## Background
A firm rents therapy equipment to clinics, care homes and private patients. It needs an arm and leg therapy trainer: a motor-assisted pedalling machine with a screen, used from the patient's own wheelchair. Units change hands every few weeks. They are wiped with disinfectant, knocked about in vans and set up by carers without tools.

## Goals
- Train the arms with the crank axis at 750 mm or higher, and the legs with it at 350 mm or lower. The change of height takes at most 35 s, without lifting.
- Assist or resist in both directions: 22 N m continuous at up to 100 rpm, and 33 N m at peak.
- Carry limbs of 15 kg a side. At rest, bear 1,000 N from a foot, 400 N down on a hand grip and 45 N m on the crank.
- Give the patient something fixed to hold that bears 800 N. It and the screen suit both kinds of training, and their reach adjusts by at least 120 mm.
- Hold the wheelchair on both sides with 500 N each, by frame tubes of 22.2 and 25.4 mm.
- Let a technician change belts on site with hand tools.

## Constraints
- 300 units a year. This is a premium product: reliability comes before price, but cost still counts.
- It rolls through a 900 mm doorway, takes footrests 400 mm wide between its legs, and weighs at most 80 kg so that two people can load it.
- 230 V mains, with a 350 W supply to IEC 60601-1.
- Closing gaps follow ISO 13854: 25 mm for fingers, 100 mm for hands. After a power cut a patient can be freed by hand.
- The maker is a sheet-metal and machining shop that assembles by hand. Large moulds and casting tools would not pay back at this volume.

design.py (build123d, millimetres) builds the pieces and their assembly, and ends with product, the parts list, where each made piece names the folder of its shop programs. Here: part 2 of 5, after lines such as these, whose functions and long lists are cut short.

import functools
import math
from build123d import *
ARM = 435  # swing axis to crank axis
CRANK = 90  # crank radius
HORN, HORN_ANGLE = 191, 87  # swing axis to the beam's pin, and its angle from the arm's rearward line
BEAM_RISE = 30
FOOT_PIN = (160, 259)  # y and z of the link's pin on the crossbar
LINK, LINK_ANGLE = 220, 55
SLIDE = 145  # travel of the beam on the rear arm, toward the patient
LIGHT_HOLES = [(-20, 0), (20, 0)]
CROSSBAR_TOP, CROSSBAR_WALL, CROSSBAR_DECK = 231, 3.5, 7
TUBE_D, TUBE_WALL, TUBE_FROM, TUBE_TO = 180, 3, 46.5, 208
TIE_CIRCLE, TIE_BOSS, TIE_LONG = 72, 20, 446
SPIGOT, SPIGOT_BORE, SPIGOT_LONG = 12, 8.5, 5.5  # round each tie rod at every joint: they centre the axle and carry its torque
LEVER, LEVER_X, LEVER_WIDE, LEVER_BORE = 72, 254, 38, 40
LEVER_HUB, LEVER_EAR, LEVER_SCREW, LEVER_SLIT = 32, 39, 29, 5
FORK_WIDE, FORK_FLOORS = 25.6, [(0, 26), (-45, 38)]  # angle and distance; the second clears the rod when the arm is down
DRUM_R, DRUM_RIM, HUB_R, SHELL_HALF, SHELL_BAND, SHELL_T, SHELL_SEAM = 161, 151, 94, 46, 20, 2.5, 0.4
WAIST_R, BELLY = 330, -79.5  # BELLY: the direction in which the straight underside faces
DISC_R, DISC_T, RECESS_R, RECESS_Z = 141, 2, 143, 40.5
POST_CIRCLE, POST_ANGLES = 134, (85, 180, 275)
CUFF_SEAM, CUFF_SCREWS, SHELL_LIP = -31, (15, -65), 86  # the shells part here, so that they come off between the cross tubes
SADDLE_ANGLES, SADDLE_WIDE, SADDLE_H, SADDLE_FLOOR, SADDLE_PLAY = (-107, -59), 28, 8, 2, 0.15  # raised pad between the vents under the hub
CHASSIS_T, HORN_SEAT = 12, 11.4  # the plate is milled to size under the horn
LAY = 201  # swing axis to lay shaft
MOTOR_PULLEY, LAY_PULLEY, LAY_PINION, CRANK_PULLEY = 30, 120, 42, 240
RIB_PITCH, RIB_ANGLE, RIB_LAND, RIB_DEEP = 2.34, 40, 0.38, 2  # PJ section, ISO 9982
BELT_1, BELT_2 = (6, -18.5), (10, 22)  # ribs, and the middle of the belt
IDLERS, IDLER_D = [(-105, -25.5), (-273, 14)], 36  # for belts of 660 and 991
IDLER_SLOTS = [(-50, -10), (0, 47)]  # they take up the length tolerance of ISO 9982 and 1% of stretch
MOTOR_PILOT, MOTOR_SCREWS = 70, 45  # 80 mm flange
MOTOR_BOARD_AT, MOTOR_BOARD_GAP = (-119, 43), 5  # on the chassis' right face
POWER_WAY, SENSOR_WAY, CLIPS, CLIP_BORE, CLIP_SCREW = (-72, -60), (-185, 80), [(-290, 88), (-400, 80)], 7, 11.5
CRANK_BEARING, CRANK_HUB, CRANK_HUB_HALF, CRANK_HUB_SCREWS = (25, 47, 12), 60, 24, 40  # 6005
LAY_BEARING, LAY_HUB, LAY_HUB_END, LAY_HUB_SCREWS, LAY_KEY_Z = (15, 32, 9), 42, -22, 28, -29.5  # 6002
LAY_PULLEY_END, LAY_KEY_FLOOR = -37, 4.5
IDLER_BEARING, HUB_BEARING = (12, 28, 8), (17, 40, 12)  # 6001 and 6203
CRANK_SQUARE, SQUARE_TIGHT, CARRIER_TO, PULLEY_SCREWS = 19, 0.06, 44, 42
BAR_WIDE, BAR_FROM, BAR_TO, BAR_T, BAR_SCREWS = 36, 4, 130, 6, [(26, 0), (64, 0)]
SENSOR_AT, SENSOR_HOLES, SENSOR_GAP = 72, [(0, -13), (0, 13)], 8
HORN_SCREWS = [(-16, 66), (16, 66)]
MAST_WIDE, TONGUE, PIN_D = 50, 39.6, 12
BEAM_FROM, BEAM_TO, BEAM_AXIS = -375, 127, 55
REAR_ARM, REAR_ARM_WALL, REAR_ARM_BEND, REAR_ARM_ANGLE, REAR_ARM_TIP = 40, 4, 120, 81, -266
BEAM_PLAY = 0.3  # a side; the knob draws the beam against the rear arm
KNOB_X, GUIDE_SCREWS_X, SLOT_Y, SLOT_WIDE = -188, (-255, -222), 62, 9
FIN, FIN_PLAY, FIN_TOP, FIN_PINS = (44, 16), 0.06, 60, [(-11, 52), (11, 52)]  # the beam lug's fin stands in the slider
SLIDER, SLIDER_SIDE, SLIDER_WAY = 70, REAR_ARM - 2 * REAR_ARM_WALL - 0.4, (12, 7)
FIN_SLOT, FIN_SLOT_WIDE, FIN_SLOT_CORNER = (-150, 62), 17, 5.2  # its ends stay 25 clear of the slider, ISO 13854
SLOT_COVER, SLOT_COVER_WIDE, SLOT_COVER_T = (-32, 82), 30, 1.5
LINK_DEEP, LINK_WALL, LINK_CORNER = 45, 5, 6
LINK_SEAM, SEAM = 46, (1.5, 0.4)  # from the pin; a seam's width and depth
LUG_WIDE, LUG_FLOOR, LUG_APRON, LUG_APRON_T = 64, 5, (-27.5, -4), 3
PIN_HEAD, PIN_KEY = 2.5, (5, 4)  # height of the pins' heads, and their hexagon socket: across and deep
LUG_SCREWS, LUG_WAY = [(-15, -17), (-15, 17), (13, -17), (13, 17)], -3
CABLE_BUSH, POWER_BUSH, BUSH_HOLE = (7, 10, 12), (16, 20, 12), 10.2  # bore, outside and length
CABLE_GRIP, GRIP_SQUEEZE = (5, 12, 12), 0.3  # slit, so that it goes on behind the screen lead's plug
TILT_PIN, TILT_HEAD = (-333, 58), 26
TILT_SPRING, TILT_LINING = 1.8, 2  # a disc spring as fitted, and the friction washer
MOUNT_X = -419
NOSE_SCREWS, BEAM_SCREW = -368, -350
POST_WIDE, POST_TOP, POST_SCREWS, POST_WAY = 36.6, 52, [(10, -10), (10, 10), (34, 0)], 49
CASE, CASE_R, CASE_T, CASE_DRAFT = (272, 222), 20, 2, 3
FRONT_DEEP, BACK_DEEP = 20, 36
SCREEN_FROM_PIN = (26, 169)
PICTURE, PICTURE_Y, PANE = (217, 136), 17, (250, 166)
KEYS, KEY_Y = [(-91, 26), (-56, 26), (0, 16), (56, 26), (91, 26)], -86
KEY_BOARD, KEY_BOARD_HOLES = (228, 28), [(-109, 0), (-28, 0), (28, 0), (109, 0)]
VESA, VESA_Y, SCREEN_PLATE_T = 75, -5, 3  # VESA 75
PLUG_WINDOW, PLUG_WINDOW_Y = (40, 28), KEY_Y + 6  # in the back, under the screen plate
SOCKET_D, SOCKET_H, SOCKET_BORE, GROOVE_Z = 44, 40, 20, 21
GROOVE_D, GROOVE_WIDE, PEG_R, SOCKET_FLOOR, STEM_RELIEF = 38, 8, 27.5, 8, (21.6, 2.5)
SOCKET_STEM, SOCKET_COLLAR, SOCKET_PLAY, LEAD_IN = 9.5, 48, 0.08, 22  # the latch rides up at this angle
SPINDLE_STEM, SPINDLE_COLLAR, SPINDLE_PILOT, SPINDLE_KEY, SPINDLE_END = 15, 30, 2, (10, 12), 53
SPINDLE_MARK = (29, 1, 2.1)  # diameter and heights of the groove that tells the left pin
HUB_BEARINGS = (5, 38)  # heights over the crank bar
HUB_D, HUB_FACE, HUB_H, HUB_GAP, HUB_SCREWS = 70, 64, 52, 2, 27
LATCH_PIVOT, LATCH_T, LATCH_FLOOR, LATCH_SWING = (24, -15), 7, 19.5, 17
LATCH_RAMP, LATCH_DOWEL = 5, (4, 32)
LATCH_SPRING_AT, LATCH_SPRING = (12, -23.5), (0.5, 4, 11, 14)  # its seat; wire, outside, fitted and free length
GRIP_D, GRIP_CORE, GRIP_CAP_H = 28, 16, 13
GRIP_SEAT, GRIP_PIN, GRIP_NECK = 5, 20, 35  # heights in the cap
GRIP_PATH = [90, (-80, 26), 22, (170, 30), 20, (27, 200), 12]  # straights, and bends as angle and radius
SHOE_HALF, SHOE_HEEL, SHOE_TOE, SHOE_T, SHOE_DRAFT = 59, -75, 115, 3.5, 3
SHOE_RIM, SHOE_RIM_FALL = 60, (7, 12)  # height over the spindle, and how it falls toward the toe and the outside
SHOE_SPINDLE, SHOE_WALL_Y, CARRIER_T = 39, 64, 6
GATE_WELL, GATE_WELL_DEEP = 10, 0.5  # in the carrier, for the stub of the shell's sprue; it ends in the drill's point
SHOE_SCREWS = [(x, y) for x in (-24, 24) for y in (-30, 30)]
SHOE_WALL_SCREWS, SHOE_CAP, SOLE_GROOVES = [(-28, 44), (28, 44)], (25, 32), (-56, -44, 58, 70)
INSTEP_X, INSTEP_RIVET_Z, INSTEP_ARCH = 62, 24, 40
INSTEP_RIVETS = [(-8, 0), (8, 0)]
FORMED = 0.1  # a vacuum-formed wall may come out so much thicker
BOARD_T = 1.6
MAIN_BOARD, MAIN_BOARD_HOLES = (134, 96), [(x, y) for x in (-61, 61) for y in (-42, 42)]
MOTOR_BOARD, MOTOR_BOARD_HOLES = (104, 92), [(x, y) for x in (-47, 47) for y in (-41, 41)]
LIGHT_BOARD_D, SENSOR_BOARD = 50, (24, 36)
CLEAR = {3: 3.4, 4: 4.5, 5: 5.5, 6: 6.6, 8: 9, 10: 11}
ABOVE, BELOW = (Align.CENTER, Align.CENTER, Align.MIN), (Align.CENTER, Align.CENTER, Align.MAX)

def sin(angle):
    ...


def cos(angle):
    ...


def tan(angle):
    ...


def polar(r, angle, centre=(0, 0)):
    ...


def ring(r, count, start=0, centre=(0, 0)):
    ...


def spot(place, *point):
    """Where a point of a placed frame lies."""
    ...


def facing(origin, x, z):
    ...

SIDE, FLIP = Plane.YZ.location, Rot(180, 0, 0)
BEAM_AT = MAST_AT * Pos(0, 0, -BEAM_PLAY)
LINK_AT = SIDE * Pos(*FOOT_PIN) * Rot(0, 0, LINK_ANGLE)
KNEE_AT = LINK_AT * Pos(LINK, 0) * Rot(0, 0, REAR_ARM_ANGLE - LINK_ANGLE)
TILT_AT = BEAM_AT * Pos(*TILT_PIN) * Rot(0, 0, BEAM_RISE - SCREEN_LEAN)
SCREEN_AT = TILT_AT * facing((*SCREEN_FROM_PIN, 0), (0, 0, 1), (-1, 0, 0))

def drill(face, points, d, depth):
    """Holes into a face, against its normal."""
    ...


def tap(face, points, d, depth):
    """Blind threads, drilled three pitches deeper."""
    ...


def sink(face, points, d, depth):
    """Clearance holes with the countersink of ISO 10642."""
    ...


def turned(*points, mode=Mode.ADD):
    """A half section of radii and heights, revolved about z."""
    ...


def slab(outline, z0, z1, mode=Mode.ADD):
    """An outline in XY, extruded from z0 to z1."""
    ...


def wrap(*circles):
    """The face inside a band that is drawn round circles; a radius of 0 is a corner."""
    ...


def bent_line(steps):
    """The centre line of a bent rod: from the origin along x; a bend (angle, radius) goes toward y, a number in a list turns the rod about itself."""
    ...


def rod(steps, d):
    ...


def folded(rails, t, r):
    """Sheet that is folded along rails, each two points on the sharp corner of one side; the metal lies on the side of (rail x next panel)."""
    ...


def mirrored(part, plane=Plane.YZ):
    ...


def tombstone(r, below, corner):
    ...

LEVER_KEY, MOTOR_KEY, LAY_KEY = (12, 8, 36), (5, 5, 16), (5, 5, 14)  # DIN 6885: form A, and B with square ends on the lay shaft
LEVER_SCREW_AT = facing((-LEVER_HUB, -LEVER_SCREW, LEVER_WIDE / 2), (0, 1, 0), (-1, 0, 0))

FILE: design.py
def make_lever():
    """Keyed to the right stub axle and slit to clamp on it, forked for the actuator's rod."""
    top = Pos(0, 0, LEVER_WIDE)
    with BuildPart() as lever:
        slab(wrap(((0, 0), LEVER_HUB), ((3 - LEVER_HUB, 3 - LEVER_EAR), 3), ((12, 3 - LEVER_EAR), 3), ((LEVER, 0), 13)), 0, LEVER_WIDE)
        drill(top, [(0, 0)], LEVER_BORE, LEVER_WIDE)
        drill(top, [(LEVER, 0)], 10, LEVER_WIDE)
        Box(23.3, LEVER_KEY[0], LEVER_WIDE, align=(Align.MAX, Align.CENTER, Align.MIN), mode=Mode.SUBTRACT)
        with Locations(*[Rot(0, 0, angle) * Pos(floor, 0, LEVER_WIDE / 2) for angle, floor in FORK_FLOORS]):
            Box(LEVER, 80, FORK_WIDE, align=(Align.MIN, Align.CENTER, Align.CENTER), mode=Mode.SUBTRACT)
        Box(LEVER_SLIT, LEVER_EAR, LEVER_WIDE, align=(Align.CENTER, Align.MAX, Align.MIN), mode=Mode.SUBTRACT)
        drill(LEVER_SCREW_AT, [(0, 0)], 8, 2 * LEVER_HUB)
        drill(LEVER_SCREW_AT, [(0, 0)], CLEAR[8], LEVER_HUB)
    return lever.part


# Swing arm


def shell_outline(drum, hub, z, waist=None):
    """The arm's outline at height z: straight on top; underneath it runs straight into the hub, or is drawn in by an arc of radius waist."""
    crank, top = (-ARM, 0), math.degrees(math.acos((drum - hub) / ARM))
    arc = lambda c, r, a, b: Edge.make_three_point_arc(*(polar(r, k, c) for k in (a, (a + b) / 2, b)))
    if waist:
        along = ((waist + hub) ** 2 - (waist + drum) ** 2 + ARM**2) / (2 * ARM)
        centre = (-along, -math.sqrt((waist + hub) ** 2 - along**2))
        leave, join = (math.degrees(math.atan2(centre[1], centre[0] - c[0])) for c in (crank, (0, 0)))
        under = [arc(crank, drum, BELLY, leave), arc(centre, waist, leave + 180, join + 180)]
    else:
        join = BELLY - math.degrees(math.acos((drum - ARM * cos(BELLY)) / hub))
        start, end = Vector(polar(drum, BELLY, crank)), Vector(polar(hub, join))
        under = [Edge.make_line(start, start + (end - start) / 6), Edge.make_line(start + (end - start) / 6, end)]
    edges = [arc(crank, drum, top, 360 + BELLY), *under, arc((0, 0), hub, join, top), Edge.make_line(polar(hub, top), polar(drum, top, crank))]
    return Wire(edges).moved(Pos(0, 0, z))


@functools.cache
def shell_body(inset):
    """Half of the arm as a solid, with the recess for the crank disc; outside, the edges of its face are broken."""
    lean, neck, face, broken = SHELL_BAND * tan(3), TUBE_D / 2 + 1, SHELL_HALF - inset, 0 if inset else 1.4
    levels = [(DRUM_R - inset, HUB_R - inset, 0), (DRUM_R - lean - 0.92 * inset, HUB_R - lean - 0.92 * inset, SHELL_BAND - 0.56 * inset)]
    if inset:
        levels += [(DRUM_RIM - 0.7 * inset, neck - 0.9 * inset, face, WAIST_R + 5 * inset)]
    else:
        levels += [(DRUM_RIM + 0.5, neck, face - broken, WAIST_R + 18), (DRUM_RIM - broken, neck - broken, face, WAIST_R + 10)]
    r = RECESS_R + inset
    with BuildPart() as recess:
        turned((0, RECESS_Z - inset), (r - 0.4, RECESS_Z - inset), (r, face), (r, face + 1), (0, face + 1))
    with BuildPart() as body:
        add(Solid.make_loft([shell_outline(*level) for level in levels], ruled=True))
        add(Pos(-ARM, 0) * recess.part, mode=Mode.SUBTRACT)
        if not inset:
            fillet(body.faces().sort_by(Axis.Z)[-1].inner_wires()[0].edges(), 3.8)
    return body.part


def hub_face(r, angle):
    """A face that looks away from the swing axis; y runs along that axis."""
    return facing((*polar(r, angle), 0), (*polar(1, angle + 90), 0), (*polar(1, angle), 0))


POSTS = [polar(POST_CIRCLE, a, (-ARM, 0)) for a in POST_ANGLES]
VENT_ANGLE = -98
VENT_FACE = hub_face(HUB_R + 2, VENT_ANGLE)
VENTS = [(x, z) for x in (-9, 0, 9) for z in (18, 26, 34)]
DRUM_FRONT = hub_face(ARM + DRUM_R + 1, 180)
HORN_WAY, NOTCH_D = (73, MAST_WIDE + 3), 20


def shell_wall(keep):
    """The right half of the arm's skin, on one side of the cuff's seam; its lip lies under the cross tube's end."""
    with BuildPart() as wall:
        add(shell_body(0))
        add(shell_body(SHELL_T), mode=Mode.SUBTRACT)
        split(bisect_by=Plane.XY.offset(SHELL_SEAM / 2))
        drill(Pos(0, 0, SHELL_HALF), [(0, 0)], 2 * SHELL_LIP, 4)
        split(bisect_by=Plane.YZ.offset(CUFF_SEAM + (SHELL_SEAM if keep == Keep.TOP else -SHELL_SEAM) / 2), keep=keep)
    return wall.part


def make_right_shell():
    top = Pos(0, 0, SHELL_HALF)
    with BuildPart() as shell:
        add(shell_wall(Keep.BOTTOM))
        drill(top, [(-ARM, 0)], 2 * (POST_CIRCLE - 8), 10)
        drill(top, POSTS, CLEAR[4], 10)
        drill(DRUM_FRONT, [(0, 0)], NOTCH_D, 8)  # the halves are prised apart here
    return shell.part


def make_left_shell():
    return mirrored(make_right_shell(), Plane.XY)


def make_right_cuff():
    """The shell's rear end; it slides on from behind, and two screws in the seam hold both cuffs."""
    with BuildPart() as cuff:
        add(shell_wall(Keep.TOP))
        drill(VENT_FACE, [(0, 0)], NOTCH_D, 8)
        drill(VENT_FACE, VENTS, 3, 10)
        for angle in CUFF_SCREWS:
            drill(hub_face(HUB_R + 2, angle), [(0, 0)], CLEAR[4], 8)
        with BuildSketch(Plane(hub_face(HUB_R + 25, HORN_ANGLE))):
            Rectangle(*HORN_WAY)
        extrude(amount=-38, mode=Mode.SUBTRACT)
    return cuff.part


def make_left_cuff():
    return mirrored(make_right_cuff(), Plane.XY)


def make_cuff_saddle():
    """Lies over the cuffs' seam between the vents; its spigot shuts their notch, and the lower cuff screw holds it."""
    r, half, (first, last) = HUB_R + FORMED + SADDLE_PLAY, SADDLE_WIDE / 2, SADDLE_ANGLES
    edge, top = r - half * tan(3), HUB_R + FORMED + SADDLE_H
    with BuildPart() as saddle:
        with BuildSketch(Plane.XZ.rotated((0, 0, first))) as section:
            Polygon((r, 0), (edge, -half), (top, 1 - half), (top, half - 1), (edge, half), align=None)
            fillet(section.vertices().group_by(Axis.X)[-1], 3)
        revolve(axis=Axis.Z, revolution_arc=last - first)
        with Locations(hub_face(r + 1, VENT_ANGLE)):
            Cylinder(NOTCH_D / 2 - 0.3, 5, align=BELOW)
        drill(hub_face(top, VENT_ANGLE), [(0, 0)], NOTCH_D - 5, SADDLE_H + 1)
        drill(hub_face(top, CUFF_SCREWS[1]), [(0, 0)], CLEAR[4], SADDLE_H + 1)
        drill(hub_face(top, CUFF_SCREWS[1]), [(0, 0)], 8.5, SADDLE_H - SADDLE_FLOOR)
    return saddle.part


CHASSIS_R, CHASSIS_EAR = 84, HUB_R - SHELL_T - 0.4
CHASSIS_WINDOWS = [[((-292, -62), 12), ((-302, 10), 12), ((-352, 30), 12), ((-352, -84), 12)], *[[((-ARM + x, k * y), 14) for x, y in ((-58, 62), (-88, 56), (-42, 96))] for k in (1, -1)]]


def convex(circles):
    """The same circles, anticlockwise."""
    middle = [sum(c[0][i] for c in circles) / len(circles) for i in (0, 1)]
    return sorted(circles, key=lambda c: math.atan2(c[0][1] - middle[1], c[0][0] - middle[0]))


def horn_seat():
    return Rot(0, 0, HORN_ANGLE - 90) * Pos(0, 75) * rounded((72, 60), 9)


def make_chassis():
    """The plate that carries motor, lay shaft and crank."""
    top, under, crank = Pos(0, 0, CHASSIS_T / 2), Pos(0, 0, -CHASSIS_T / 2) * FLIP, (-ARM, 0)
    with BuildPart() as chassis:
        with BuildSketch(Plane.XY.offset(-CHASSIS_T / 2)):
            add(wrap(((0, 8), CHASSIS_R - 9), (crank, POST_CIRCLE + 7)))
            Circle(CHASSIS_R)
            for angle in CUFF_SCREWS:
                add(Rot(0, 0, angle) * wrap(((CHASSIS_R - 4, -12), 0), ((CHASSIS_EAR, -4), 0), ((CHASSIS_EAR, 4), 0), ((CHASSIS_R - 4, 12), 0)))
            for window in CHASSIS_WINDOWS:
                add(wrap(*convex(window)), mode=Mode.SUBTRACT)
            for (x, _), (low, high) in zip(IDLERS, IDLER_SLOTS):
                with Locations((x, (low + high) / 2)):
                    SlotCenterToCenter(high - low, CLEAR[8], rotation=90, mode=Mode.SUBTRACT)  # the belts are tensioned along these
        extrude(amount=CHASSIS_T)
        slab(horn_seat(), -CHASSIS_T / 2, CHASSIS_T / 2 - HORN_SEAT, Mode.SUBTRACT)
        for centre, d in (((0, 0), MOTOR_PILOT), ((-LAY, 0), LAY_HUB), (crank, CRANK_HUB)):
            drill(top, [centre], d, CHASSIS_T)
        drill(top, ring(TIE_CIRCLE, 4, 45), SPIGOT, CHASSIS_T)
        drill(top, [tuple(spot(Rot(0, 0, HORN_ANGLE - 90), p))[:2] for p in HORN_SCREWS], CLEAR[8], CHASSIS_T)
        drill(top, [POWER_WAY], POWER_BUSH[1] + 0.2, CHASSIS_T)
        drill(top, [SENSOR_WAY], BUSH_HOLE, CHASSIS_T)
        drill(top, ring(MOTOR_SCREWS, 4, 45), CLEAR[6], CHASSIS_T)
        drill(under, ring(MOTOR_SCREWS, 4, 45), 11, 6.5)
        drill(top, ring(CRANK_HUB_SCREWS, 4, 45, crank), 6, CHASSIS_T)
        drill(top, ring(LAY_HUB_SCREWS, 3, 0, (-LAY, 0)), 5, CHASSIS_T)
        drill(top, POSTS + [(x, y + CLIP_SCREW) for x, y in CLIPS], 4, CHASSIS_T)
        drill(top * Pos(-ARM - SENSOR_AT, 0), SENSOR_HOLES, 3, CHASSIS_T)
        drill(top * Pos(*MOTOR_BOARD_AT), MOTOR_BOARD_HOLES, 3, CHASSIS_T)
        for angle in CUFF_SCREWS:
            tap(hub_face(CHASSIS_EAR, angle), [(0, 0)], 4, 10)
    return chassis.part


def make_horn():
    """Straddles the chassis and carries the beam's pin; y runs from the swing axis to the pin."""
    half, root = MAST_WIDE / 2, 47
    with BuildPart() as horn:
        with BuildSketch(Plane.XY.offset(-half)):
            with BuildLine():
                Polyline((35, 100), (35, root + 6), (29, root), (-29, root), (-35, root + 6), (-35, 100))
                TangentArc((-21, 138), (-35, 100), tangent=(0, -1))
                Line((-21, 138), (-21, HORN))
                ThreePointArc((-21, HORN), (0, HORN + 21), (21, HORN))
                Line((21, HORN), (21, 138))
                TangentArc((21, 138), (35, 100), tangent=(0, -1))
            make_face()
        extrude(amount=MAST_WIDE, dir=(0, 0, 1))
        with Locations((0, HORN - 25, half), (0, HORN - 25, -half)):
            Box(60, 60, MAST_WIDE - TONGUE, align=(Align.CENTER, Align.MIN, Align.CENTER), mode=Mode.SUBTRACT)
        with Locations((0, CHASSIS_R + 6, (CHASSIS_T - HORN_SEAT) / 2)):
            Box(80, 60, HORN_SEAT + 0.1, align=(Align.CENTER, Align.MAX, Align.CENTER), mode=Mode.SUBTRACT)
        top = Pos(0, 0, half)
        drill(top, [(0, HORN)], PIN_D + 2, MAST_WIDE)
        drill(top, HORN_SCREWS, 8, MAST_WIDE)
        drill(top, HORN_SCREWS, CLEAR[8], half)
        drill(top, HORN_SCREWS, 14, 9)
    return horn.part


def grooves(d, belt):
    """The rim of a ribbed pulley, as points from low z to high."""
    ribs, middle = belt
    top = (RIB_PITCH - RIB_LAND) / 2
    floor = top - RIB_DEEP * tan(RIB_ANGLE / 2)
    return [(d / 2 - deep, middle + (k - (ribs - 1) / 2) * RIB_PITCH + z) for k in range(ribs) for deep, z in ((0, -top), (RIB_DEEP, -floor), (RIB_DEEP, floor), (0, top))]


def make_motor_pulley():
    r, z0, z1 = MOTOR_PULLEY / 2, -29, -8
    with BuildPart() as pulley:
        turned((7, z0), (r, z0), *grooves(MOTOR_PULLEY, BELT_1), (r, z1), (7.5, z1), (7, z1 - 0.5))
        with Locations((0, 0, z0)):
            Box(9.3, 5, z1 - z0, align=(Align.MIN, Align.CENTER, Align.MIN), mode=Mode.SUBTRACT)  # DIN 6885 keyway
    return pulley.part


def make_lay_pulley():
    """Dished over the lay hub; the end screw clamps its boss against the bearing."""
    r, bore, web, end = LAY_PULLEY / 2, LAY_BEARING[0] / 2, LAY_HUB_END - 2.5, LAY_PULLEY_END
    with BuildPart() as pulley:
        turned((bore, end), (16, end), (16, -31), (r - 1, -31), (r, -30), *grooves(LAY_PULLEY, BELT_1), (r, -9), (r - 6, -9), (r - 6, web), (12, web), (12, LAY_HUB_END), (bore + 0.5, LAY_HUB_END), (bore, LAY_HUB_END - 0.5))
        with Locations((0, 0, end)):
            Box(bore + 2.3, LAY_KEY[0], LAY_HUB_END - end, align=(Align.MIN, Align.CENTER, Align.MIN), mode=Mode.SUBTRACT)  # DIN 6885 keyway
    return pulley.part


def lay_keyway():
    """It runs out at the shaft's end; y lies along the shaft."""
    return wrap(((0, LAY_PULLEY_END - 3), LAY_KEY[0] / 2), ((0, LAY_KEY_Z + LAY_KEY[2] / 2), LAY_KEY[0] / 2))


def make_lay_shaft():
    """One piece with the small pulley of the second stage."""
    r, seat, face, end = LAY_PINION / 2, LAY_BEARING[0] / 2, CHASSIS_T / 2, LAY_PULLEY_END + 0.5
    with BuildPart() as shaft:
        turned((0, end), (seat - 0.5, end), (seat, end + 0.5), (seat, face), (9.5, face), (9.5, 9), (r, 9), *grooves(LAY_PINION, BELT_2), (r, 35), (0, 35))
        tap(Pos(0, 0, end) * FLIP, [(0, 0)], 5, 12)
        extrude(Plane.YZ.offset(LAY_KEY_FLOOR) * lay_keyway(), LAY_KEY[1], dir=(1, 0, 0), mode=Mode.SUBTRACT)
    return shaft.part


def bearing_hub(d, flange, z0, z1, flange_t, bearing):
    """A sleeve with a bearing seat at each end and a flange that lies on the chassis' left face."""
    r, seat, wide, face = d / 2 - 0.015, bearing[1] / 2, bearing[2], -CHASSIS_T / 2
    turned((seat + 0.5, z0), (r, z0), (r, face - flange_t), (flange / 2, face - flange_t), (flange / 2, face), (r, face), (r, z1 - 0.5), (r - 0.5, z1), (seat + 0.5, z1), (seat, z1 - 0.5),
           (seat, z1 - wide), (seat - 2, z1 - wide), (seat - 2, z0 + wide), (seat, z0 + wide), (seat, z0 + 0.5))


def make_lay_hub():
    with BuildPart() as hub:
        bearing_hub(LAY_HUB, 68, LAY_HUB_END, CHASSIS_T / 2, 6, LAY_BEARING)
        drill(Location(), ring(LAY_HUB_SCREWS, 3), CLEAR[5], 12)
    return hub.part


def make_crank_hub():
    with BuildPart() as hub:
        bearing_hub(CRANK_HUB, 94, -CRANK_HUB_HALF, CRANK_HUB_HALF, 8, CRANK_BEARING)
        drill(Location(), ring(CRANK_HUB_SCREWS, 4, 45), CLEAR[6], 14)
    return hub.part


def spacer_ring(bore, d, length):
    with BuildPart() as spacer:
        Cylinder(d / 2, length, align=ABOVE)
        Cylinder(bore / 2, length, align=ABOVE, mode=Mode.SUBTRACT)
    return spacer.part


def make_crank_spacer():
    """Between the crank bearings' inner rings."""
    return spacer_ring(CRANK_BEARING[0] + 0.2, 30, 2 * (CRANK_HUB_HALF - CRANK_BEARING[2]))


def make_lay_spacer():
    """Between the lay bearings' inner rings."""
    return spacer_ring(LAY_BEARING[0] + 0.2, 19, CHASSIS_T / 2 - LAY_HUB_END - 2 * LAY_BEARING[2])


SHAFT_END, CRANK_WASHER_T = CARRIER_TO - 7, 6


def make_crank_shaft():
    """Its squared ends set the cranks half a turn apart; the carriers are pressed on warm."""
    r, lead, square = CRANK_BEARING[0] / 2, CRANK_SQUARE / 2 - 0.7, CRANK_HUB_HALF - 1
    with BuildPart() as shaft:
        turned((0, -SHAFT_END), (lead, -SHAFT_END), (r, 1.5 - SHAFT_END), (r, SHAFT_END - 1.5), (lead, SHAFT_END), (0, SHAFT_END))
        with BuildSketch() as flats:
            Circle(r + 2)
            Rectangle(CRANK_SQUARE + SQUARE_TIGHT, CRANK_SQUARE + SQUARE_TIGHT, mode=Mode.SUBTRACT)
        slab(flats.sketch, square, SHAFT_END, Mode.SUBTRACT)
        slab(flats.sketch, -SHAFT_END, -square, Mode.SUBTRACT)
        for end in (Location(), FLIP):
            tap(end * Pos(0, 0, SHAFT_END), [(0, 0)], 10, 21)
    return shaft.part


def make_crank_washer():
    """Draws the carrier against the bearing."""
    with BuildPart() as washer:
        Cylinder(15, CRANK_WASHER_T, align=BELOW)
        sink(Location(), [(0, 0)], 10, CRANK_WASHER_T)
    return washer.part


CARRIER_FROM = CRANK_HUB_HALF + 2


def make_crank_pulley():
    """Dished over the crank hub and screwed to the right carrier."""
    r, web = CRANK_PULLEY / 2, Pos(0, 0, CARRIER_FROM)
    with BuildPart() as pulley:
        turned((31, 21), (r - 8, 21), (r - 8, 9), (r, 9), *grooves(CRANK_PULLEY, BELT_2), (r, 35), (r - 8, 35), (r - 8, CARRIER_FROM), (31.5, CARRIER_FROM), (31, CARRIER_FROM - 0.5))
        drill(web, ring(PULLEY_SCREWS, 6, 30), CLEAR[6], 5)
        drill(web, ring(84, 6, 30), 40, 5)
        drill(web, [(-SENSOR_AT, 0)], 6.05, 5)  # magnet for the crank's zero
    return pulley.part


def carrier_blank():
    """The crank proper, behind the disc; the plug pin's collar is centred in its recess and seats on the bare floor."""
    top = Pos(0, 0, CARRIER_TO)
    with BuildPart() as carrier:
        slab(wrap(((0, 0), 51), ((CRANK, 0), 21)), CARRIER_FROM, CARRIER_TO)
        turned((0, CRANK_HUB_HALF), (15.5, CRANK_HUB_HALF), (15.5, CRANK_HUB_HALF + 0.5), (30.95, CRANK_HUB_HALF + 0.5), (30.95, CARRIER_FROM), (0, CARRIER_FROM))
        Box(CRANK_SQUARE, CRANK_SQUARE, 2 * CARRIER_TO, mode=Mode.SUBTRACT)
        drill(top, [(0, 0)], 31, CRANK_WASHER_T + 0.3)
        drill(top, [(CRANK, 0)], SPINDLE_COLLAR, SPINDLE_PILOT)
        drill(top, [(CRANK, 0)], 24, CARRIER_TO - CARRIER_FROM)  # M24 x 1.5 for the plug pin
        tap(top, BAR_SCREWS, 5, 10)
    return carrier.part


def make_carrier():
    """The right one, which bears the pulley."""
    with BuildPart() as carrier:
        add(carrier_blank())
        drill(Pos(0, 0, CARRIER_TO), ring(PULLEY_SCREWS, 6, 30), 6, CARRIER_TO - CARRIER_FROM)
    return carrier.part


def make_left_carrier():
    """Its M24 is left-handed."""
    with BuildPart() as carrier:
        add(carrier_blank())
        drill(Pos(0, 0, CARRIER_FROM) * FLIP, [(SENSOR_AT, 0)], 6.05, 3)  # magnet for the crank's zero
    return carrier.part


def make_crank_disc():
    with BuildPart() as disc:
        Cylinder(DISC_R, DISC_T, align=ABOVE)
        drill(Pos(0, 0, DISC_T), [(CRANK, 0)], SPINDLE_COLLAR + 0.6, DISC_T)
        drill(Pos(0, 0, DISC_T), BAR_SCREWS, CLEAR[5], DISC_T)
        drill(Pos(0, 0, DISC_T), [(POST_CIRCLE, 0)], 4, DISC_T)  # it hangs by this hole to be coated
    return disc.part


def make_crank_bar():
    with BuildPart() as bar:
        with BuildSketch():
            with Locations(((BAR_FROM + BAR_TO) / 2, 0)):
                RectangleRounded(BAR_TO - BAR_FROM, BAR_WIDE, 2)
        extrude(amount=BAR_T)
        drill(Pos(0, 0, BAR_T), [(CRANK, 0)], SPINDLE_COLLAR + 0.6, BAR_T)
        sink(Pos(0, 0, BAR_T), BAR_SCREWS, 5, BAR_T)
    return bar.part


def make_idler_roller():
    """Runs on the belt's back."""
    r, seat = IDLER_D / 2, IDLER_BEARING[1] / 2
    with BuildPart() as roller:
        turned((seat + 0.5, 9), (r - 0.5, 9), (r, 9.5), (r, 34.5), (r - 0.5, 35), (seat + 0.5, 35), (seat, 34.5), (seat, 25), (seat - 2, 25), (seat - 2, 19), (seat, 19), (seat, 9.5))
    return roller.part


def make_idler_stud():
    """A screw clamps it over a slot of the chassis."""
    face = CHASSIS_T / 2
    with BuildPart() as stud:
        turned((0, face), (10, face), (10, face + 2), (8, face + 2), (8, 11), (6, 11), (6, 33), (5.75, 33), (5.75, 34.1), (6, 34.1), (6, 35.5), (5.5, 36), (0, 36))
        tap(Pos(0, 0, face) * FLIP, [(0, 0)], 6, 14)
    return stud.part


# Mast


def lug_room():
    """Between the cheeks and behind the apron, seen from above."""
    return Pos(LUG_APRON[0] + LUG_APRON_T + 30, 0) * rounded((60, MAST_WIDE + 2.4), 5.2)


def make_foot_lug():
    """A fork on the crossbar, about the link's pin; an apron shuts its front."""
    low, (front, top) = CROSSBAR_TOP - FOOT_PIN[1], LUG_APRON
    floor = facing((0, low + LUG_FLOOR, 0), (1, 0, 0), (0, 1, 0))
    with BuildPart() as lug:
        slab(wrap(((0, 0), 19), (LUG_APRON, 0), ((front, low), 0), ((21, low), 0)), -LUG_WIDE / 2, LUG_WIDE / 2)
        extrude(floor * lug_room(), 60, dir=(0, 1, 0), mode=Mode.SUBTRACT)
        with Locations((0, top)):
            Box(60, 60, MAST_WIDE + 2.4, align=(Align.CENTER, Align.MIN, Align.CENTER), mode=Mode.SUBTRACT)
        drill(Pos(0, 0, LUG_WIDE / 2), [(0, 0)], PIN_D, LUG_WIDE)
        sink(floor, LUG_SCREWS, 6, LUG_FLOOR)
        drill(floor, [(LUG_WAY, 0)], CABLE_GRIP[1], LUG_FLOOR)
    return lug.part


def make_link():
    """Tube with a round foot; its head is cut square to the rear arm, which is welded on."""
    with BuildPart() as link:
        with BuildSketch(Plane.YZ.offset(-LINK_DEEP)):
            RectangleRounded(LINK_DEEP, MAST_WIDE, LINK_CORNER)
            RectangleRounded(LINK_DEEP - 2 * LINK_WALL, MAST_WIDE - 2 * LINK_WALL, LINK_CORNER - LINK_WALL, mode=Mode.SUBTRACT)
        extrude(amount=LINK + 2 * LINK_DEEP)
        slab(wrap(((0, 0), LINK_DEEP / 2 + 0.1), ((2 * LINK, 0), LINK_DEEP / 2 + 0.1)), -MAST_WIDE, MAST_WIDE, Mode.INTERSECT)
        split(bisect_by=Plane(LINK_AT.inverse() * KNEE_AT * SIDE), keep=Keep.BOTTOM)
        drill(Pos(0, 0, MAST_WIDE / 2), [(0, 0)], PIN_D + 2, MAST_WIDE)
        with BuildSketch(Plane.YZ.offset(LINK_SEAM)):
            Rectangle(2 * LINK_DEEP, 2 * MAST_WIDE)
            RectangleRounded(LINK_DEEP - 2 * SEAM[1], MAST_WIDE - 2 * SEAM[1], LINK_CORNER - SEAM[1], mode=Mode.SUBTRACT)
        extrude(amount=-SEAM[0], mode=Mode.SUBTRACT)  # the seam between tube and eye is a groove
    return link.part


def rear_arm_path():
    """From the tip in the beam, round the bend, to the knee."""
    knee, turn = spot(BEAM_AT.inverse(), KNEE_AT.position), 180 - REAR_ARM_ANGLE - BEAM_RISE
    down = (BEAM_AXIS - knee.Y) / sin(turn)
    corner, back = knee.X - down * cos(turn), REAR_ARM_BEND * tan(turn / 2)
    return [corner - back - REAR_ARM_TIP, (-turn, REAR_ARM_BEND), down - back]


REAR_ARM_IN_MAST = Pos(REAR_ARM_TIP, BEAM_AXIS)

def make_rear_arm():
    side = Pos(0, 0, REAR_ARM / 2)
    with BuildPart() as arm:
        with BuildSketch(Plane.YZ):
            RectangleRounded(REAR_ARM, REAR_ARM, 5)
            RectangleRounded(REAR_ARM - 2 * REAR_ARM_WALL, REAR_ARM - 2 * REAR_ARM_WALL, 5 - REAR_ARM_WALL, mode=Mode.SUBTRACT)
        sweep(path=bent_line(rear_arm_path()))
        with BuildSketch(Plane.XZ):
            with Locations((sum(FIN_SLOT) / 2 - REAR_ARM_TIP, 0)):
                RectangleRounded(FIN_SLOT[1] - FIN_SLOT[0], FIN_SLOT_WIDE, FIN_SLOT_CORNER)
        extrude(amount=REAR_ARM / 2, mode=Mode.SUBTRACT)
        drill(side * REAR_ARM_IN_MAST.inverse(), FIN_PINS, 7, REAR_ARM)  # the slider's pins are driven through these
        drill(side, [(KNOB_X - REAR_ARM_TIP, SLOT_Y - BEAM_AXIS)], CLEAR[8], REAR_ARM_WALL)
        drill(side, [(x - REAR_ARM_TIP, SLOT_Y - BEAM_AXIS) for x in GUIDE_SCREWS_X], CLEAR[5], REAR_ARM_WALL)
    return arm.part


def make_slider():
    """Runs inside the rear arm as the arm swings; the screen's lead lies in the groove on top."""
    side = SLIDER_SIDE
    with BuildPart() as slider:
        with BuildSketch(Plane.YZ):
            with Locations((BEAM_AXIS, 0)):
                RectangleRounded(side, side, 3)
            with Locations((FIN_TOP, 0)):
                Rectangle(side, FIN[1], align=(Align.MAX, Align.CENTER), mode=Mode.SUBTRACT)
            with Locations((BEAM_AXIS + side / 2, 0)):
                Rectangle(2 * SLIDER_WAY[1], SLIDER_WAY[0], mode=Mode.SUBTRACT)
        extrude(amount=SLIDER / 2, both=True)
        drill(Pos(0, 0, side / 2), FIN_PINS, 6, side)
    return slider.part


def make_nut_bar():
    """Lies inside the rear arm and takes the knob's stud."""
    first, last = GUIDE_SCREWS_X[0] - 9, KNOB_X + 12
    with BuildPart() as bar:
        with BuildSketch():
            with Locations(((first + last) / 2, 0)):
                RectangleRounded(last - first, 15, 3)
        extrude(amount=-8)
        drill(Location(), [(KNOB_X, 0)], 8, 8)
        drill(Location(), [(x, 0) for x in GUIDE_SCREWS_X], 5, 8)
    return bar.part


BEAM_BORE = REAR_ARM + 2 * BEAM_PLAY
BEAM_WINDOW = (TILT_PIN[0] - 26, TILT_PIN[0] + 66)
BEAM_SCREW_AT = facing((BEAM_SCREW, BEAM_AXIS - MAST_WIDE / 2, 0), (1, 0, 0), (0, -1, 0))


def beam_section():
    """Seen along the beam: x is its height, y its width."""
    half = MAST_WIDE / 2
    with BuildSketch() as section:
        add(wrap(((half - 6, 6 - half), 6), ((half - 6, half - 6), 6), ((12 - half, half - 12), 12), ((12 - half, 12 - half), 12)))
        RectangleRounded(BEAM_BORE, BEAM_BORE, 4, mode=Mode.SUBTRACT)
    return section.sketch


def make_beam():
    side = Pos(0, 0, MAST_WIDE / 2)
    with BuildPart() as beam:
        with BuildSketch(Plane((BEAM_FROM, BEAM_AXIS, 0), (0, 1, 0), (1, 0, 0))):
            add(beam_section())
        extrude(amount=BEAM_TO - BEAM_FROM)
        with BuildSketch(Plane(side)):
            front, rear = GUIDE_SCREWS_X[0] + 0.25, KNOB_X + SLIDE - 0.5  # the guide screw's head and the knob's stud stop on its ends
            with Locations(((front + rear) / 2, SLOT_Y)):
                SlotCenterToCenter(rear - front, SLOT_WIDE)
        extrude(amount=-6, mode=Mode.SUBTRACT)
        with BuildSketch(Plane((sum(BEAM_WINDOW) / 2, BEAM_AXIS + MAST_WIDE / 2, 0), (1, 0, 0), (0, 1, 0))):
            RectangleRounded(BEAM_WINDOW[1] - BEAM_WINDOW[0], POST_WIDE + 1.2, 3.2)
        extrude(amount=-9, mode=Mode.SUBTRACT)
        with BuildSketch(Plane.XZ):
            with Locations((FIN_SLOT[0], 0)):
                RectangleRounded(BEAM_TO - FIN_SLOT[0] + 10, FIN_SLOT_WIDE + 1, FIN_SLOT_CORNER, align=(Align.MIN, Align.CENTER))  # open at the rear, for the lug's fin
        extrude(amount=-BEAM_AXIS, mode=Mode.SUBTRACT)
        drill(side, [TILT_PIN], PIN_D, MAST_WIDE)
        drill(side, [TILT_PIN], TILT_HEAD, 6)
        drill(BEAM_SCREW_AT, [(0, 0)], 4, 6)  # it hangs by this hole to be coated; a screw shuts it
        for face in (side, FLIP * side):
            drill(face, [(NOSE_SCREWS, spot(face.inverse(), 0, BEAM_AXIS).Y)], 5, 6)
    return beam.part


LUG_TOP = BEAM_AXIS - MAST_WIDE / 2 - SLOT_COVER_T - 0.5


def make_beam_lug():
    """A fork about the horn's pin; its fin reaches up through beam and rear arm into the slider."""
    half, side = FIN[0] / 2, Pos(0, 0, MAST_WIDE / 2)
    with BuildPart() as lug:
        slab(wrap(((0, 0), half), ((half, LUG_TOP), 0), ((-half, LUG_TOP), 0)), -MAST_WIDE / 2, MAST_WIDE / 2)
        with Locations((0, LUG_TOP)):
            Box(FIN[0], FIN_TOP - LUG_TOP, FIN[1] - FIN_PLAY, align=(Align.CENTER, Align.MIN, Align.CENTER))
        with Locations((0, LUG_TOP - 6, 0)):
            Box(60, 60, TONGUE + 2.4, align=(Align.CENTER, Align.MAX, Align.CENTER), mode=Mode.SUBTRACT)
        drill(side, [(0, 0)], PIN_D, MAST_WIDE)
        drill(side, FIN_PINS, 6, MAST_WIDE)
    return lug.part


def make_slot_cover():
    """Lies on the lug round its fin, and keeps fingers out of the slot behind it."""
    with BuildPart() as cover:
        with BuildSketch():
            with Locations((sum(SLOT_COVER) / 2, 0)):
                RectangleRounded(SLOT_COVER[1] - SLOT_COVER[0], SLOT_COVER_WIDE, 4)
            Rectangle(FIN[0] + 0.6, FIN[1] + 0.6, mode=Mode.SUBTRACT)
        extrude(amount=SLOT_COVER_T)
    return cover.part


def broached_socket(key, top):
    """A hexagon socket, drilled deeper for the chips."""
    across, deep = key
    drill(Pos(0, 0, top), [(0, 0)], across - 0.1, deep + 2)
    key_socket(across, top, deep)


def hinge_pin(length):
    r = PIN_D / 2 - 0.02
    with BuildPart() as pin:
        turned((0, PIN_HEAD), (8, PIN_HEAD), (9, PIN_HEAD - 1), (9, 0), (r, 0), (r, 0.5 - length), (r - 0.5, -length), (0, -length))
        tap(Pos(0, 0, -length) * FLIP, [(0, 0)], 6, 14)
        broached_socket(PIN_KEY, PIN_HEAD)
    return pin.part


def make_hinge_pin():
    return hinge_pin(MAST_WIDE - 0.2)


def make_foot_pin():
    return hinge_pin(LUG_WIDE - 0.2)


TILT_SEAT, TILT_TOP = POST_WIDE / 2 + 2 * TILT_SPRING, MAST_WIDE / 2 + 1


def make_tilt_pin():
    """Its screw draws the head through the beam's wall onto the disc springs, and so sets the screen's friction; the pin turns with the post, so the thread is locked."""
    r, head, top, end = PIN_D / 2 - 0.02, TILT_HEAD / 2 - 0.05, TILT_TOP, 1 - MAST_WIDE / 2
    with BuildPart() as pin:
        turned((0, top), (head - 1, top), (head, top - 1), (head, TILT_SEAT), (r, TILT_SEAT), (r, end + 0.5), (r - 0.5, end), (0, end))
        tap(Pos(0, 0, end) * FLIP, [(0, 0)], 6, 14)
        broached_socket(PIN_KEY, top)
    return pin.part


NOSE_WIDE, NOSE_HEAD, NOSE_DEEP, PEG_LONG = 62, 20, 14, 36
NOSE_POCKET, NOSE_POCKET_Z, NOSE_POCKET_DEEP = (52, 16), 19, 3


def make_nose():
    """Caps the beam and carries the two sockets of the handle mount; drawn from the beam's end."""
    half, mount = NOSE_WIDE / 2, (MOUNT_X - BEAM_FROM, SLOT_Y - BEAM_AXIS)
    end = Plane((0, 0, 0), (0, 1, 0), (1, 0, 0))
    with BuildPart() as nose:
        slab(wrap((mount, SOCKET_D / 2), ((-16.5, -28), -8.5), ((-8, -half), 0), ((0, 0), 0), ((-8, half), 0)), -NOSE_HEAD / 2, NOSE_HEAD / 2)
        with Locations((-8, 0)):
            Box(8 + NOSE_DEEP, NOSE_WIDE, NOSE_WIDE, align=(Align.MIN, Align.CENTER, Align.CENTER))
        with BuildSketch(end):
            RectangleRounded(NOSE_WIDE, NOSE_WIDE, 12)
        extrude(amount=80, both=True, mode=Mode.INTERSECT)
        with BuildSketch(end):
            add(beam_section().faces()[0].outer_wire().offset_2d(0.1).edges())
            make_face()
        extrude(amount=NOSE_DEEP, dir=(1, 0, 0), mode=Mode.SUBTRACT)
        with BuildSketch(end.offset(-8)):
            with Locations((0, NOSE_POCKET_Z), (0, -NOSE_POCKET_Z)):
                RectangleRounded(*NOSE_POCKET, 7)  # they leave the head standing as a rib inside a rim
        extrude(amount=NOSE_POCKET_DEEP, mode=Mode.SUBTRACT)
        drill(Pos(0, 0, half), [mount], 24, NOSE_WIDE)  # M24 x 1.5 for the sockets
        for face in (Location(), FLIP):
            sink(face * Pos(0, 0, half), [(NOSE_SCREWS - BEAM_FROM, 0)], 5, 7)
        drill(Pos(*mount, NOSE_HEAD / 2), [(PEG_R, 0)], 6, NOSE_HEAD)  # the ends of a spring pin keep the grips from turning
    return nose.part


def make_screen_post():
    """Tilts in the beam between the disc springs and the friction washer."""
    top = facing((0, POST_TOP, 0), (1, 0, 0), (0, 1, 0))
    with BuildPart() as post:
        slab(wrap(((0, 0), 16), ((53, 2), 5), ((58, POST_TOP), 0), ((-2, POST_TOP), 0)), -POST_WIDE / 2, POST_WIDE / 2)
        drill(Pos(0, 0, POST_WIDE / 2), [(0, 0)], PIN_D, POST_WIDE)
        tap(top, POST_SCREWS, 5, 9)
        drill(top, [(POST_WAY, 0)], CABLE_GRIP[1], POST_TOP + 10)  # cable way
    return post.part


SCREEN_BACK_X = SCREEN_FROM_PIN[0] + BACK_DEEP + FORMED
VESA_HOLES = [(x, VESA_Y + y) for x in (-VESA / 2, VESA / 2) for y in (-VESA / 2, VESA / 2)]


def make_screen_plate():
    """An angle: its foot lies on the post, its back carries the screen."""
    t, back, top = SCREEN_PLATE_T, SCREEN_BACK_X + SCREEN_PLATE_T, SCREEN_FROM_PIN[1] + VESA_Y + VESA / 2 + 10
    rail = lambda x, y, half: [(x, y, half), (x, y, -half)]
    with BuildPart() as plate:
        folded([rail(0, POST_TOP, 24), rail(back - 20, POST_TOP, 47), rail(back, POST_TOP, 47), rail(back, top, 47)][::-1], t, 3)
        foot = facing((0, POST_TOP + t, 0), (1, 0, 0), (0, 1, 0))
        drill(foot, POST_SCREWS, CLEAR[5], t)
        drill(foot, [(POST_WAY, 0)], CABLE_GRIP[1], t)
        drill(TILT_AT.inverse() * SCREEN_AT * Pos(0, 0, -BACK_DEEP - FORMED), VESA_HOLES, CLEAR[4], t)  # VESA 75
        drill(TILT_AT.inverse() * SCREEN_AT * Pos(0, 0, -BACK_DEEP - FORMED), [(x, KEY_Y + y) for x, y in KEY_BOARD_HOLES[1:3]], 8, t)
    return plate.part


@functools.cache
def tray_body(size, deep, corner, edge, inset):
    """A drafted tray as a solid, from its rim at z = 0 up to its floor."""
    with BuildPart() as body:
        with BuildSketch():
            RectangleRounded(size[0] - 2 * inset, size[1] - 2 * inset, corner - inset)
        extrude(amount=deep - inset, taper=CASE_DRAFT)
        fillet(body.faces().sort_by(Axis.Z)[-1].edges(), edge - inset)
    return body.part


FRONT_TRAY = (CASE, FRONT_DEEP, CASE_R, 5)
BACK_LAP = 5
BACK_TRAY = (tuple(side - 2 * CASE_T - 1.5 for side in CASE), BACK_DEEP - FRONT_DEEP + BACK_LAP, CASE_R - CASE_T, 8)


def make_screen_front():
    face = Pos(0, 0, FRONT_DEEP)
    with BuildPart() as front:
        add(tray_body(*FRONT_TRAY, 0))
        add(tray_body(*FRONT_TRAY, CASE_T), mode=Mode.SUBTRACT)
        with BuildSketch(Plane(face)):
            with Locations((0, PICTURE_Y)):
                RectangleRounded(*PICTURE, 3.2)
            for x, d in KEYS:
                with Locations((x, KEY_Y)):
                    Circle(d / 2 + 0.5)
        extrude(amount=-CASE_T, mode=Mode.SUBTRACT)
        with BuildSketch(Plane(face * Pos(0, PICTURE_Y))):
            for out, mode in ((SEAM[0], Mode.ADD), (-SEAM[0], Mode.SUBTRACT)):
                RectangleRounded(PANE[0] + out, PANE[1] + out, (CASE_R + out) / 2, mode=mode)
        extrude(amount=-SEAM[1], mode=Mode.SUBTRACT)  # the seam round the cover pane is a groove
    return front.part


BACK_WAY = facing((0, -BACK_TRAY[0][1] / 2 - 1, 10), (1, 0, 0), (0, -1, 0))


def make_screen_back():
    """Lies turned about y in the screen."""
    face = Pos(0, 0, BACK_TRAY[1])
    with BuildPart() as back:
        add(tray_body(*BACK_TRAY, 0))
        add(tray_body(*BACK_TRAY, CASE_T), mode=Mode.SUBTRACT)
        drill(face, VESA_HOLES, CLEAR[4], CASE_T)
        drill(face, [(x, KEY_Y + y) for x, y in KEY_BOARD_HOLES], CLEAR[3], CASE_T)
        drill(BACK_WAY, [(0, 0)], CABLE_GRIP[1], 9)
        slab(Pos(0, PLUG_WINDOW_Y) * rounded(PLUG_WINDOW, 5), BACK_TRAY[1] - CASE_T, BACK_TRAY[1], Mode.SUBTRACT)
    return back.part


# Accessories


def socket_rim(high):
    """What a hub slips over, from its collar up: the latch rides over the chamfer and drops into the groove."""
    r, root = (SOCKET_D - SOCKET_PLAY) / 2, GROOVE_D / 2
    return [(SOCKET_COLLAR / 2, HUB_GAP), (r, HUB_GAP), (r, GROOVE_Z), (root, GROOVE_Z), (root, GROOVE_Z + GROOVE_WIDE), (r, GROOVE_Z + GROOVE_WIDE), (r, high - 1 / tan(LEAD_IN)), (r - 1, high)]


def socket_stem(length):
    """M24 x 1.5 with its relief."""
    neck, wide = STEM_RELIEF
    return [(0, -length), (11, -length), (12, 1 - length), (12, -wide), (neck / 2, -wide), (neck / 2, 0)]


def make_black_socket():
    """Holds an accessory on the handle mount or on the crossbar."""
    bore = SOCKET_BORE / 2
    with BuildPart() as socket:
        turned(*socket_stem(SOCKET_STEM), (SOCKET_COLLAR / 2, 0), *socket_rim(SOCKET_H), (bore, SOCKET_H), (bore, SOCKET_FLOOR), (0, SOCKET_FLOOR))
        drill(Pos(0, 0, SOCKET_H), ring(15.5, 2), 4, 5)  # for a pin spanner
    return socket.part


HUB_CLIP = HUB_BEARINGS[1] + HUB_BEARING[2]
HUB_SHOULDERS = (HUB_BEARINGS[0] + HUB_BEARING[2], HUB_BEARINGS[1])


def make_crank_socket():
    """Turns on the plug pin, with a bearing at each end; the accessory is latched on it and turns with it."""
    seat, (low, high), foot, top = HUB_BEARING[1] / 2, HUB_SHOULDERS, 0.8, SPINDLE_END - 0.5
    with BuildPart() as socket:
        turned((seat + 0.4, foot), (SOCKET_COLLAR / 2, foot), *socket_rim(top), (seat + 0.3, top), (seat, top - 0.3), (seat, high), (seat - 3, high), (seat - 3, low), (seat, low), (seat, foot + 0.4))
    return socket.part


LATCH_Z, LATCH_SLOT = GROOVE_Z + GROOVE_WIDE / 2 - HUB_GAP, LATCH_T + 0.6  # height of the latch's middle from the hub's mouth, and width of its slot
SPINDLE_SEAT = -BAR_T - DISC_T - SPINDLE_PILOT


def make_plug_pin():
    """The crank's spindle. Its collar passes bar and disc and seats on the carrier; a key in its end draws it to 90 N m, and takes it out with socket and bearings on."""
    seat, collar, shoulder = HUB_BEARING[0] / 2, SPINDLE_COLLAR / 2 - 0.02, HUB_BEARINGS[0]
    with BuildPart() as pin:
        turned(*[(r, z + SPINDLE_SEAT) for r, z in socket_stem(SPINDLE_STEM)], (collar - 0.3, SPINDLE_SEAT), (collar, SPINDLE_SEAT + 0.3), (collar, shoulder - 1), (11, shoulder - 1), (11, shoulder), (seat, shoulder),
               (seat, HUB_CLIP), (8.1, HUB_CLIP), (8.1, HUB_CLIP + 1.1), (seat, HUB_CLIP + 1.1), (seat, SPINDLE_END - 0.5), (seat - 0.5, SPINDLE_END), (0, SPINDLE_END))
        broached_socket(SPINDLE_KEY, SPINDLE_END)
    return pin.part


def make_left_plug_pin():
    """Its thread is left-handed, as on a bicycle, and a groove in the collar says so."""
    r, (d, low, high) = SPINDLE_COLLAR / 2, SPINDLE_MARK
    with BuildPart() as pin:
        add(make_plug_pin())
        turned((d / 2, low), (r, low), (r, high), (d / 2, high), mode=Mode.SUBTRACT)
    return pin.part


def make_hub_spacer():
    """Between the hub bearings' inner rings."""
    return spacer_ring(HUB_BEARING[0] + 0.2, 23, HUB_SHOULDERS[1] - HUB_SHOULDERS[0])


def make_accessory_hub():
    """Slips over a socket; the latch lies in a slot across it at +x."""
    r, bore, face = HUB_D / 2, SOCKET_D / 2, HUB_FACE / 2
    with BuildPart() as hub:
        with BuildSketch(Plane.XZ):
            with BuildLine():
                Polyline((face, HUB_H), (bore, HUB_H), (bore, 0.8), (bore + 0.8, 0), (face, 0), (r, 12), (r, 24))
                TangentArc((r, 24), (face, HUB_H), tangent=(0, 1))
            make_face()
        revolve(axis=Axis.Z)
        with Locations((LATCH_FLOOR, 0, LATCH_Z)):
            Box(r, HUB_D, LATCH_SLOT, align=(Align.MIN, Align.CENTER, Align.CENTER), mode=Mode.SUBTRACT)
        drill(Plane.YZ.offset(LATCH_FLOOR).location, [(LATCH_SPRING_AT[1], LATCH_Z)], 4.5, LATCH_FLOOR - LATCH_SPRING_AT[0])
        drill(Pos(*LATCH_PIVOT) * FLIP, [(0, 0)], LATCH_DOWEL[0], LATCH_DOWEL[1] + 1)
        drill(Pos(0, 0, HUB_H), [LATCH_PIVOT], 3, HUB_H)  # a punch drives the dowel out
        drill(FLIP, [(-PEG_R, 0)], 6.5, 8)  # for the handle mount's peg
        tap(Pos(0, 0, HUB_H), ring(HUB_SCREWS, 3), 5, 12)
    return hub.part


def make_latch():
    """A pawl that swings across the hub's axis, so that no pull on the accessory opens it; a thumb on the pad lifts it out of the groove."""
    (x, y), tail = LATCH_PIVOT, LATCH_SPRING_AT[0] + LATCH_SPRING[2]
    with BuildPart() as latch:
        with BuildSketch(Plane.XY.offset(LATCH_Z)):
            Polygon((LATCH_FLOOR, 14), (LATCH_FLOOR, -2), (x - 4, y), (tail, y - 3), (tail, -27), (36, -27), (36, -4), (31, 14), align=None)
            with Locations(LATCH_PIVOT):
                Circle(4.2)
                Circle(LATCH_DOWEL[0] / 2 + 0.15, mode=Mode.SUBTRACT)
        extrude(amount=LATCH_T / 2, both=True)
        with BuildSketch(Plane.XZ.offset(9)):
            with Locations((LATCH_FLOOR, LATCH_Z - LATCH_T / 2)):
                Polygon((0, 0), (LATCH_RAMP * tan(LEAD_IN), 0), (0, LATCH_RAMP), align=None)  # the socket lifts it by this ramp
        extrude(amount=-24, mode=Mode.SUBTRACT)
        with BuildSketch(Plane.YZ.offset(34)):
            with Locations((-22, LATCH_Z - 3)):
                RectangleRounded(14, 20, 3)
        extrude(amount=4)
        with Locations((38, -22, LATCH_Z - 3)):
            Box(1.6, 2, 14, mode=Mode.SUBTRACT)  # grip for the thumb
    return latch.part


def make_latch_spring():
    wire, d, fitted, _ = LATCH_SPRING
    return spacer_ring(d - 2 * wire, d, fitted)


def make_grip_cap():
    r, bore = HUB_FACE / 2, GRIP_CORE / 2 + 0.05
    with BuildPart() as cap:
        with BuildSketch(Plane.XZ):
            with BuildLine():
                Polyline((GRIP_D / 2 + 2, GRIP_CAP_H), (GRIP_D / 2, GRIP_CAP_H + 2), (GRIP_D / 2, GRIP_NECK), (bore + 0.5, GRIP_NECK), (bore, GRIP_NECK - 0.5), (bore, GRIP_SEAT), (0, GRIP_SEAT), (0, 0), (r, 0), (r, 2))
                RadiusArc((r, 2), (GRIP_D / 2 + 2, GRIP_CAP_H), -24)
            make_face()
        revolve(axis=Axis.Z)
        drill(Plane.YZ.offset(GRIP_D / 2).location, [(0, GRIP_PIN)], 5, GRIP_D)
        drill(Pos(0, 0, GRIP_CAP_H), ring(HUB_SCREWS, 3), CLEAR[5], GRIP_CAP_H)
        drill(Pos(0, 0, GRIP_CAP_H), ring(HUB_SCREWS, 3), 9, GRIP_CAP_H - 3)
    return cap.part


def make_grip_core():
    with BuildPart() as core:
        rod(GRIP_PATH, GRIP_CORE)
        drill(Pos(0, 0, GRIP_CORE / 2), [(GRIP_PIN - GRIP_SEAT, 0)], 5, GRIP_CORE)
    return core.part


GRIP_BARE = GRIP_NECK - GRIP_SEAT  # length of the core that sits in the cap


@functools.cache
def grip_body():
    with BuildPart() as body:
        rod([*GRIP_PATH[:-1], GRIP_PATH[-1] + 6], GRIP_D)
        fillet(body.faces().filter_by(GeomType.PLANE).sort_by(Axis.X)[-1].edges(), 4)
        Box(2 * GRIP_BARE, 2 * GRIP_D, 2 * GRIP_D, mode=Mode.SUBTRACT)
    return body.part


def make_grip():
    """Foam, moulded over the core."""
    with BuildPart() as grip:
        add(grip_body())
        with BuildSketch(Plane.YZ):
            Circle(GRIP_CORE / 2)
        sweep(path=bent_line(GRIP_PATH), mode=Mode.SUBTRACT)
    return grip.part


SHOE_HIGH = 95
SHOE_RIM_PLANE, SHOE_TOE_PLANE = Plane(Pos(0, 0, SHOE_RIM) * Rot(SHOE_RIM_FALL[1], SHOE_RIM_FALL[0], 0)), Plane(Pos(SHOE_TOE, 0) * Rot(0, 80, 0))


@functools.cache
def shoe_body(inset):
    """The foot shell as a solid, before its rim is cut: x toward the toe, z up from the sole."""
    level = lambda z: tombstone(SHOE_HALF + z * tan(SHOE_DRAFT) - inset, SHOE_TOE - SHOE_HEEL + 30 + z * tan(SHOE_DRAFT) - inset, 12).moved(Pos(SHOE_HEEL, 0, z) * Rot(0, 0, 90))
    with BuildPart() as body:
        loft([level(inset), level(SHOE_HIGH)], ruled=True)
        fillet(body.faces().sort_by(Axis.Z)[0].edges(), 8 - inset)
    return body.part


def shoe_wall(side):
    """The outside of a side wall, between the strap's rivets."""
    return facing((INSTEP_X, side * (SHOE_HALF + INSTEP_RIVET_Z * tan(SHOE_DRAFT)), INSTEP_RIVET_Z), (1, 0, 0), (0, side * cos(SHOE_DRAFT), -sin(SHOE_DRAFT)))


SHOE_CAP_AT = shoe_wall(1) * Pos(-INSTEP_X, INSTEP_RIVET_Z - SHOE_SPINDLE, -SHOE_T) * FLIP
SHOE_WALL_FIXINGS = [facing((x, SHOE_HALF + z * tan(SHOE_DRAFT) - SHOE_T - 0.25, z), (1, 0, 0), (0, -1, 0)) for x, z in SHOE_WALL_SCREWS]


def right_shoe_moulding():
    with BuildPart() as shoe:
        add(shoe_body(0))
        add(shoe_body(SHOE_T), mode=Mode.SUBTRACT)
        split(bisect_by=SHOE_RIM_PLANE, keep=Keep.BOTTOM)
        split(bisect_by=SHOE_TOE_PLANE, keep=Keep.BOTTOM)
        with BuildSketch(Plane.XY.offset(SHOE_T)):
            with Locations(*[(x, 0) for x in SOLE_GROOVES]):
                Rectangle(2.5, 70)
        extrude(amount=-0.7, mode=Mode.SUBTRACT)
    return shoe.part


def make_right_foot_shell():
    with BuildPart() as shoe:
        add(right_shoe_moulding())
        sink(Pos(0, 0, SHOE_T), SHOE_SCREWS, 4, SHOE_T)
        for side in (1, -1):
            drill(shoe_wall(side), INSTEP_RIVETS, 4.2, SHOE_T + 1)
        drill(SHOE_CAP_AT * Pos(0, 0, 1), [(0, 0)], SHOE_CAP[0], SHOE_T + 2)
        for place in SHOE_WALL_FIXINGS:
            sink(place, [(0, 0)], 4, SHOE_T + 1)
    return shoe.part


def make_left_foot_shell():
    return mirrored(make_right_foot_shell(), Plane.XZ)


HUB_ON_SHOE = facing((0, SHOE_WALL_Y + CARRIER_T, SHOE_SPINDLE), (0, 0, 1), (0, -1, 0))  # the hub's outer face, its latch upward


def make_foot_carrier():
    """A steel angle from the hub under the sole."""
    outside, rail = SHOE_WALL_Y + CARRIER_T, lambda y, z, half: [(half, y, z), (-half, y, z)]
    with BuildPart() as carrier:
        folded([rail(-42, -CARRIER_T, 36), rail(outside, -CARRIER_T, 36), rail(outside, SHOE_SPINDLE + 12, 36), rail(outside, SHOE_SPINDLE + 36, 18)][::-1], CARRIER_T, 10)
        drill(Location(), SHOE_SCREWS, 4, CARRIER_T)
        turned((0, 0), (GATE_WELL / 2, 0), (GATE_WELL / 2, -GATE_WELL_DEEP), (0, -GATE_WELL_DEEP - GATE_WELL / 2 / tan(59)), mode=Mode.SUBTRACT)
        for place in SHOE_WALL_FIXINGS:
            drill(place, [(0, 0)], 4, 20)
        sink(HUB_ON_SHOE * Pos(0, 0, CARRIER_T), ring(HUB_SCREWS, 3), 5, CARRIER_T)
    return carrier.part


# Boards


def board(outline, holes, d):
    with BuildPart() as plate:
        slab(outline, 0, BOARD_T)
        drill(Pos(0, 0, BOARD_T), holes, d, BOARD_T)
    return plate.part


def rounded(size, r=3):
    return wrap(*[((x * (size[0] / 2 - r), y * (size[1] / 2 - r)), r) for x, y in ((1, 1), (-1, 1), (-1, -1), (1, -1))])


def make_main_board():
    return board(rounded(MAIN_BOARD), MAIN_BOARD_HOLES, 3.2)


def make_motor_board():
    return board(rounded(MOTOR_BOARD), MOTOR_BOARD_HOLES, 3.2)


def make_key_board():
    return board(rounded(KEY_BOARD), KEY_BOARD_HOLES, 3.2)


def make_light_board():
    return board(Face(Wire.make_circle(LIGHT_BOARD_D / 2)), LIGHT_HOLES, 3.2)


def make_sensor_board():
    return board(rounded(SENSOR_BOARD), SENSOR_HOLES, 3.2)


# Standard parts

CAP_HEAD = {3: (5.5, 2.5), 4: (7, 3), 5: (8.5, 4), 6: (10, 5), 8: (13, 6)}  # head, key
BUTTON_HEAD = {3: (5.7, 1.65, 2), 4: (7.6, 2.2, 2.5), 5: (9.5, 2.75, 3), 6: (10.5, 3.3, 4), 8: (14, 4.4, 5)}
SUNK_KEY = {3: 2, 4: 2.5, 5: 3, 6: 4, 8: 5, 10: 6}
NUT = {12: (18, 6)}  # a thin nut
FLANGE_NUT = {4: (7, 4.6, 10, 0.8), 8: (13, 8, 17.9, 1.2)}


def shank(d, length):
    return [(d / 2, d / 10 - length), (0.4 * d, -length), (0, -length)]


def key_socket(across, top, deep):
    with BuildSketch(Plane.XY.offset(top)) as hexagon:
        RegularPolygon(across / 2, 6, major_radius=False)
    extrude(hexagon.sketch, -deep, mode=Mode.SUBTRACT)


@functools.cache
def cap_screw(d, length):
    head, key = CAP_HEAD[d]
    with BuildPart() as screw:
        turned((0, d), (head / 2, d), (head / 2, 0), (d / 2, 0), *shank(d, length))
        key_socket(key, d, 0.55 * d)
    return screw.part


@functools.cache
def button_screw(d, length):
    head, high, key = BUTTON_HEAD[d]
    with BuildPart() as screw:
        turned((0, high), (0.21 * head, high), (0.45 * head, 0.4 * high), (head / 2, 0.15 * high), (head / 2, 0), (d / 2, 0), *shank(d, length))
        key_socket(key, high, 0.6 * high)
    return screw.part


@functools.cache
def sunk_screw(d, length):
    with BuildPart() as screw:
        turned((0, 0), (1.12 * d, 0), (d / 2, -0.62 * d), *shank(d, length))
        key_socket(SUNK_KEY[d], 0, 0.44 * d)
    return screw.part
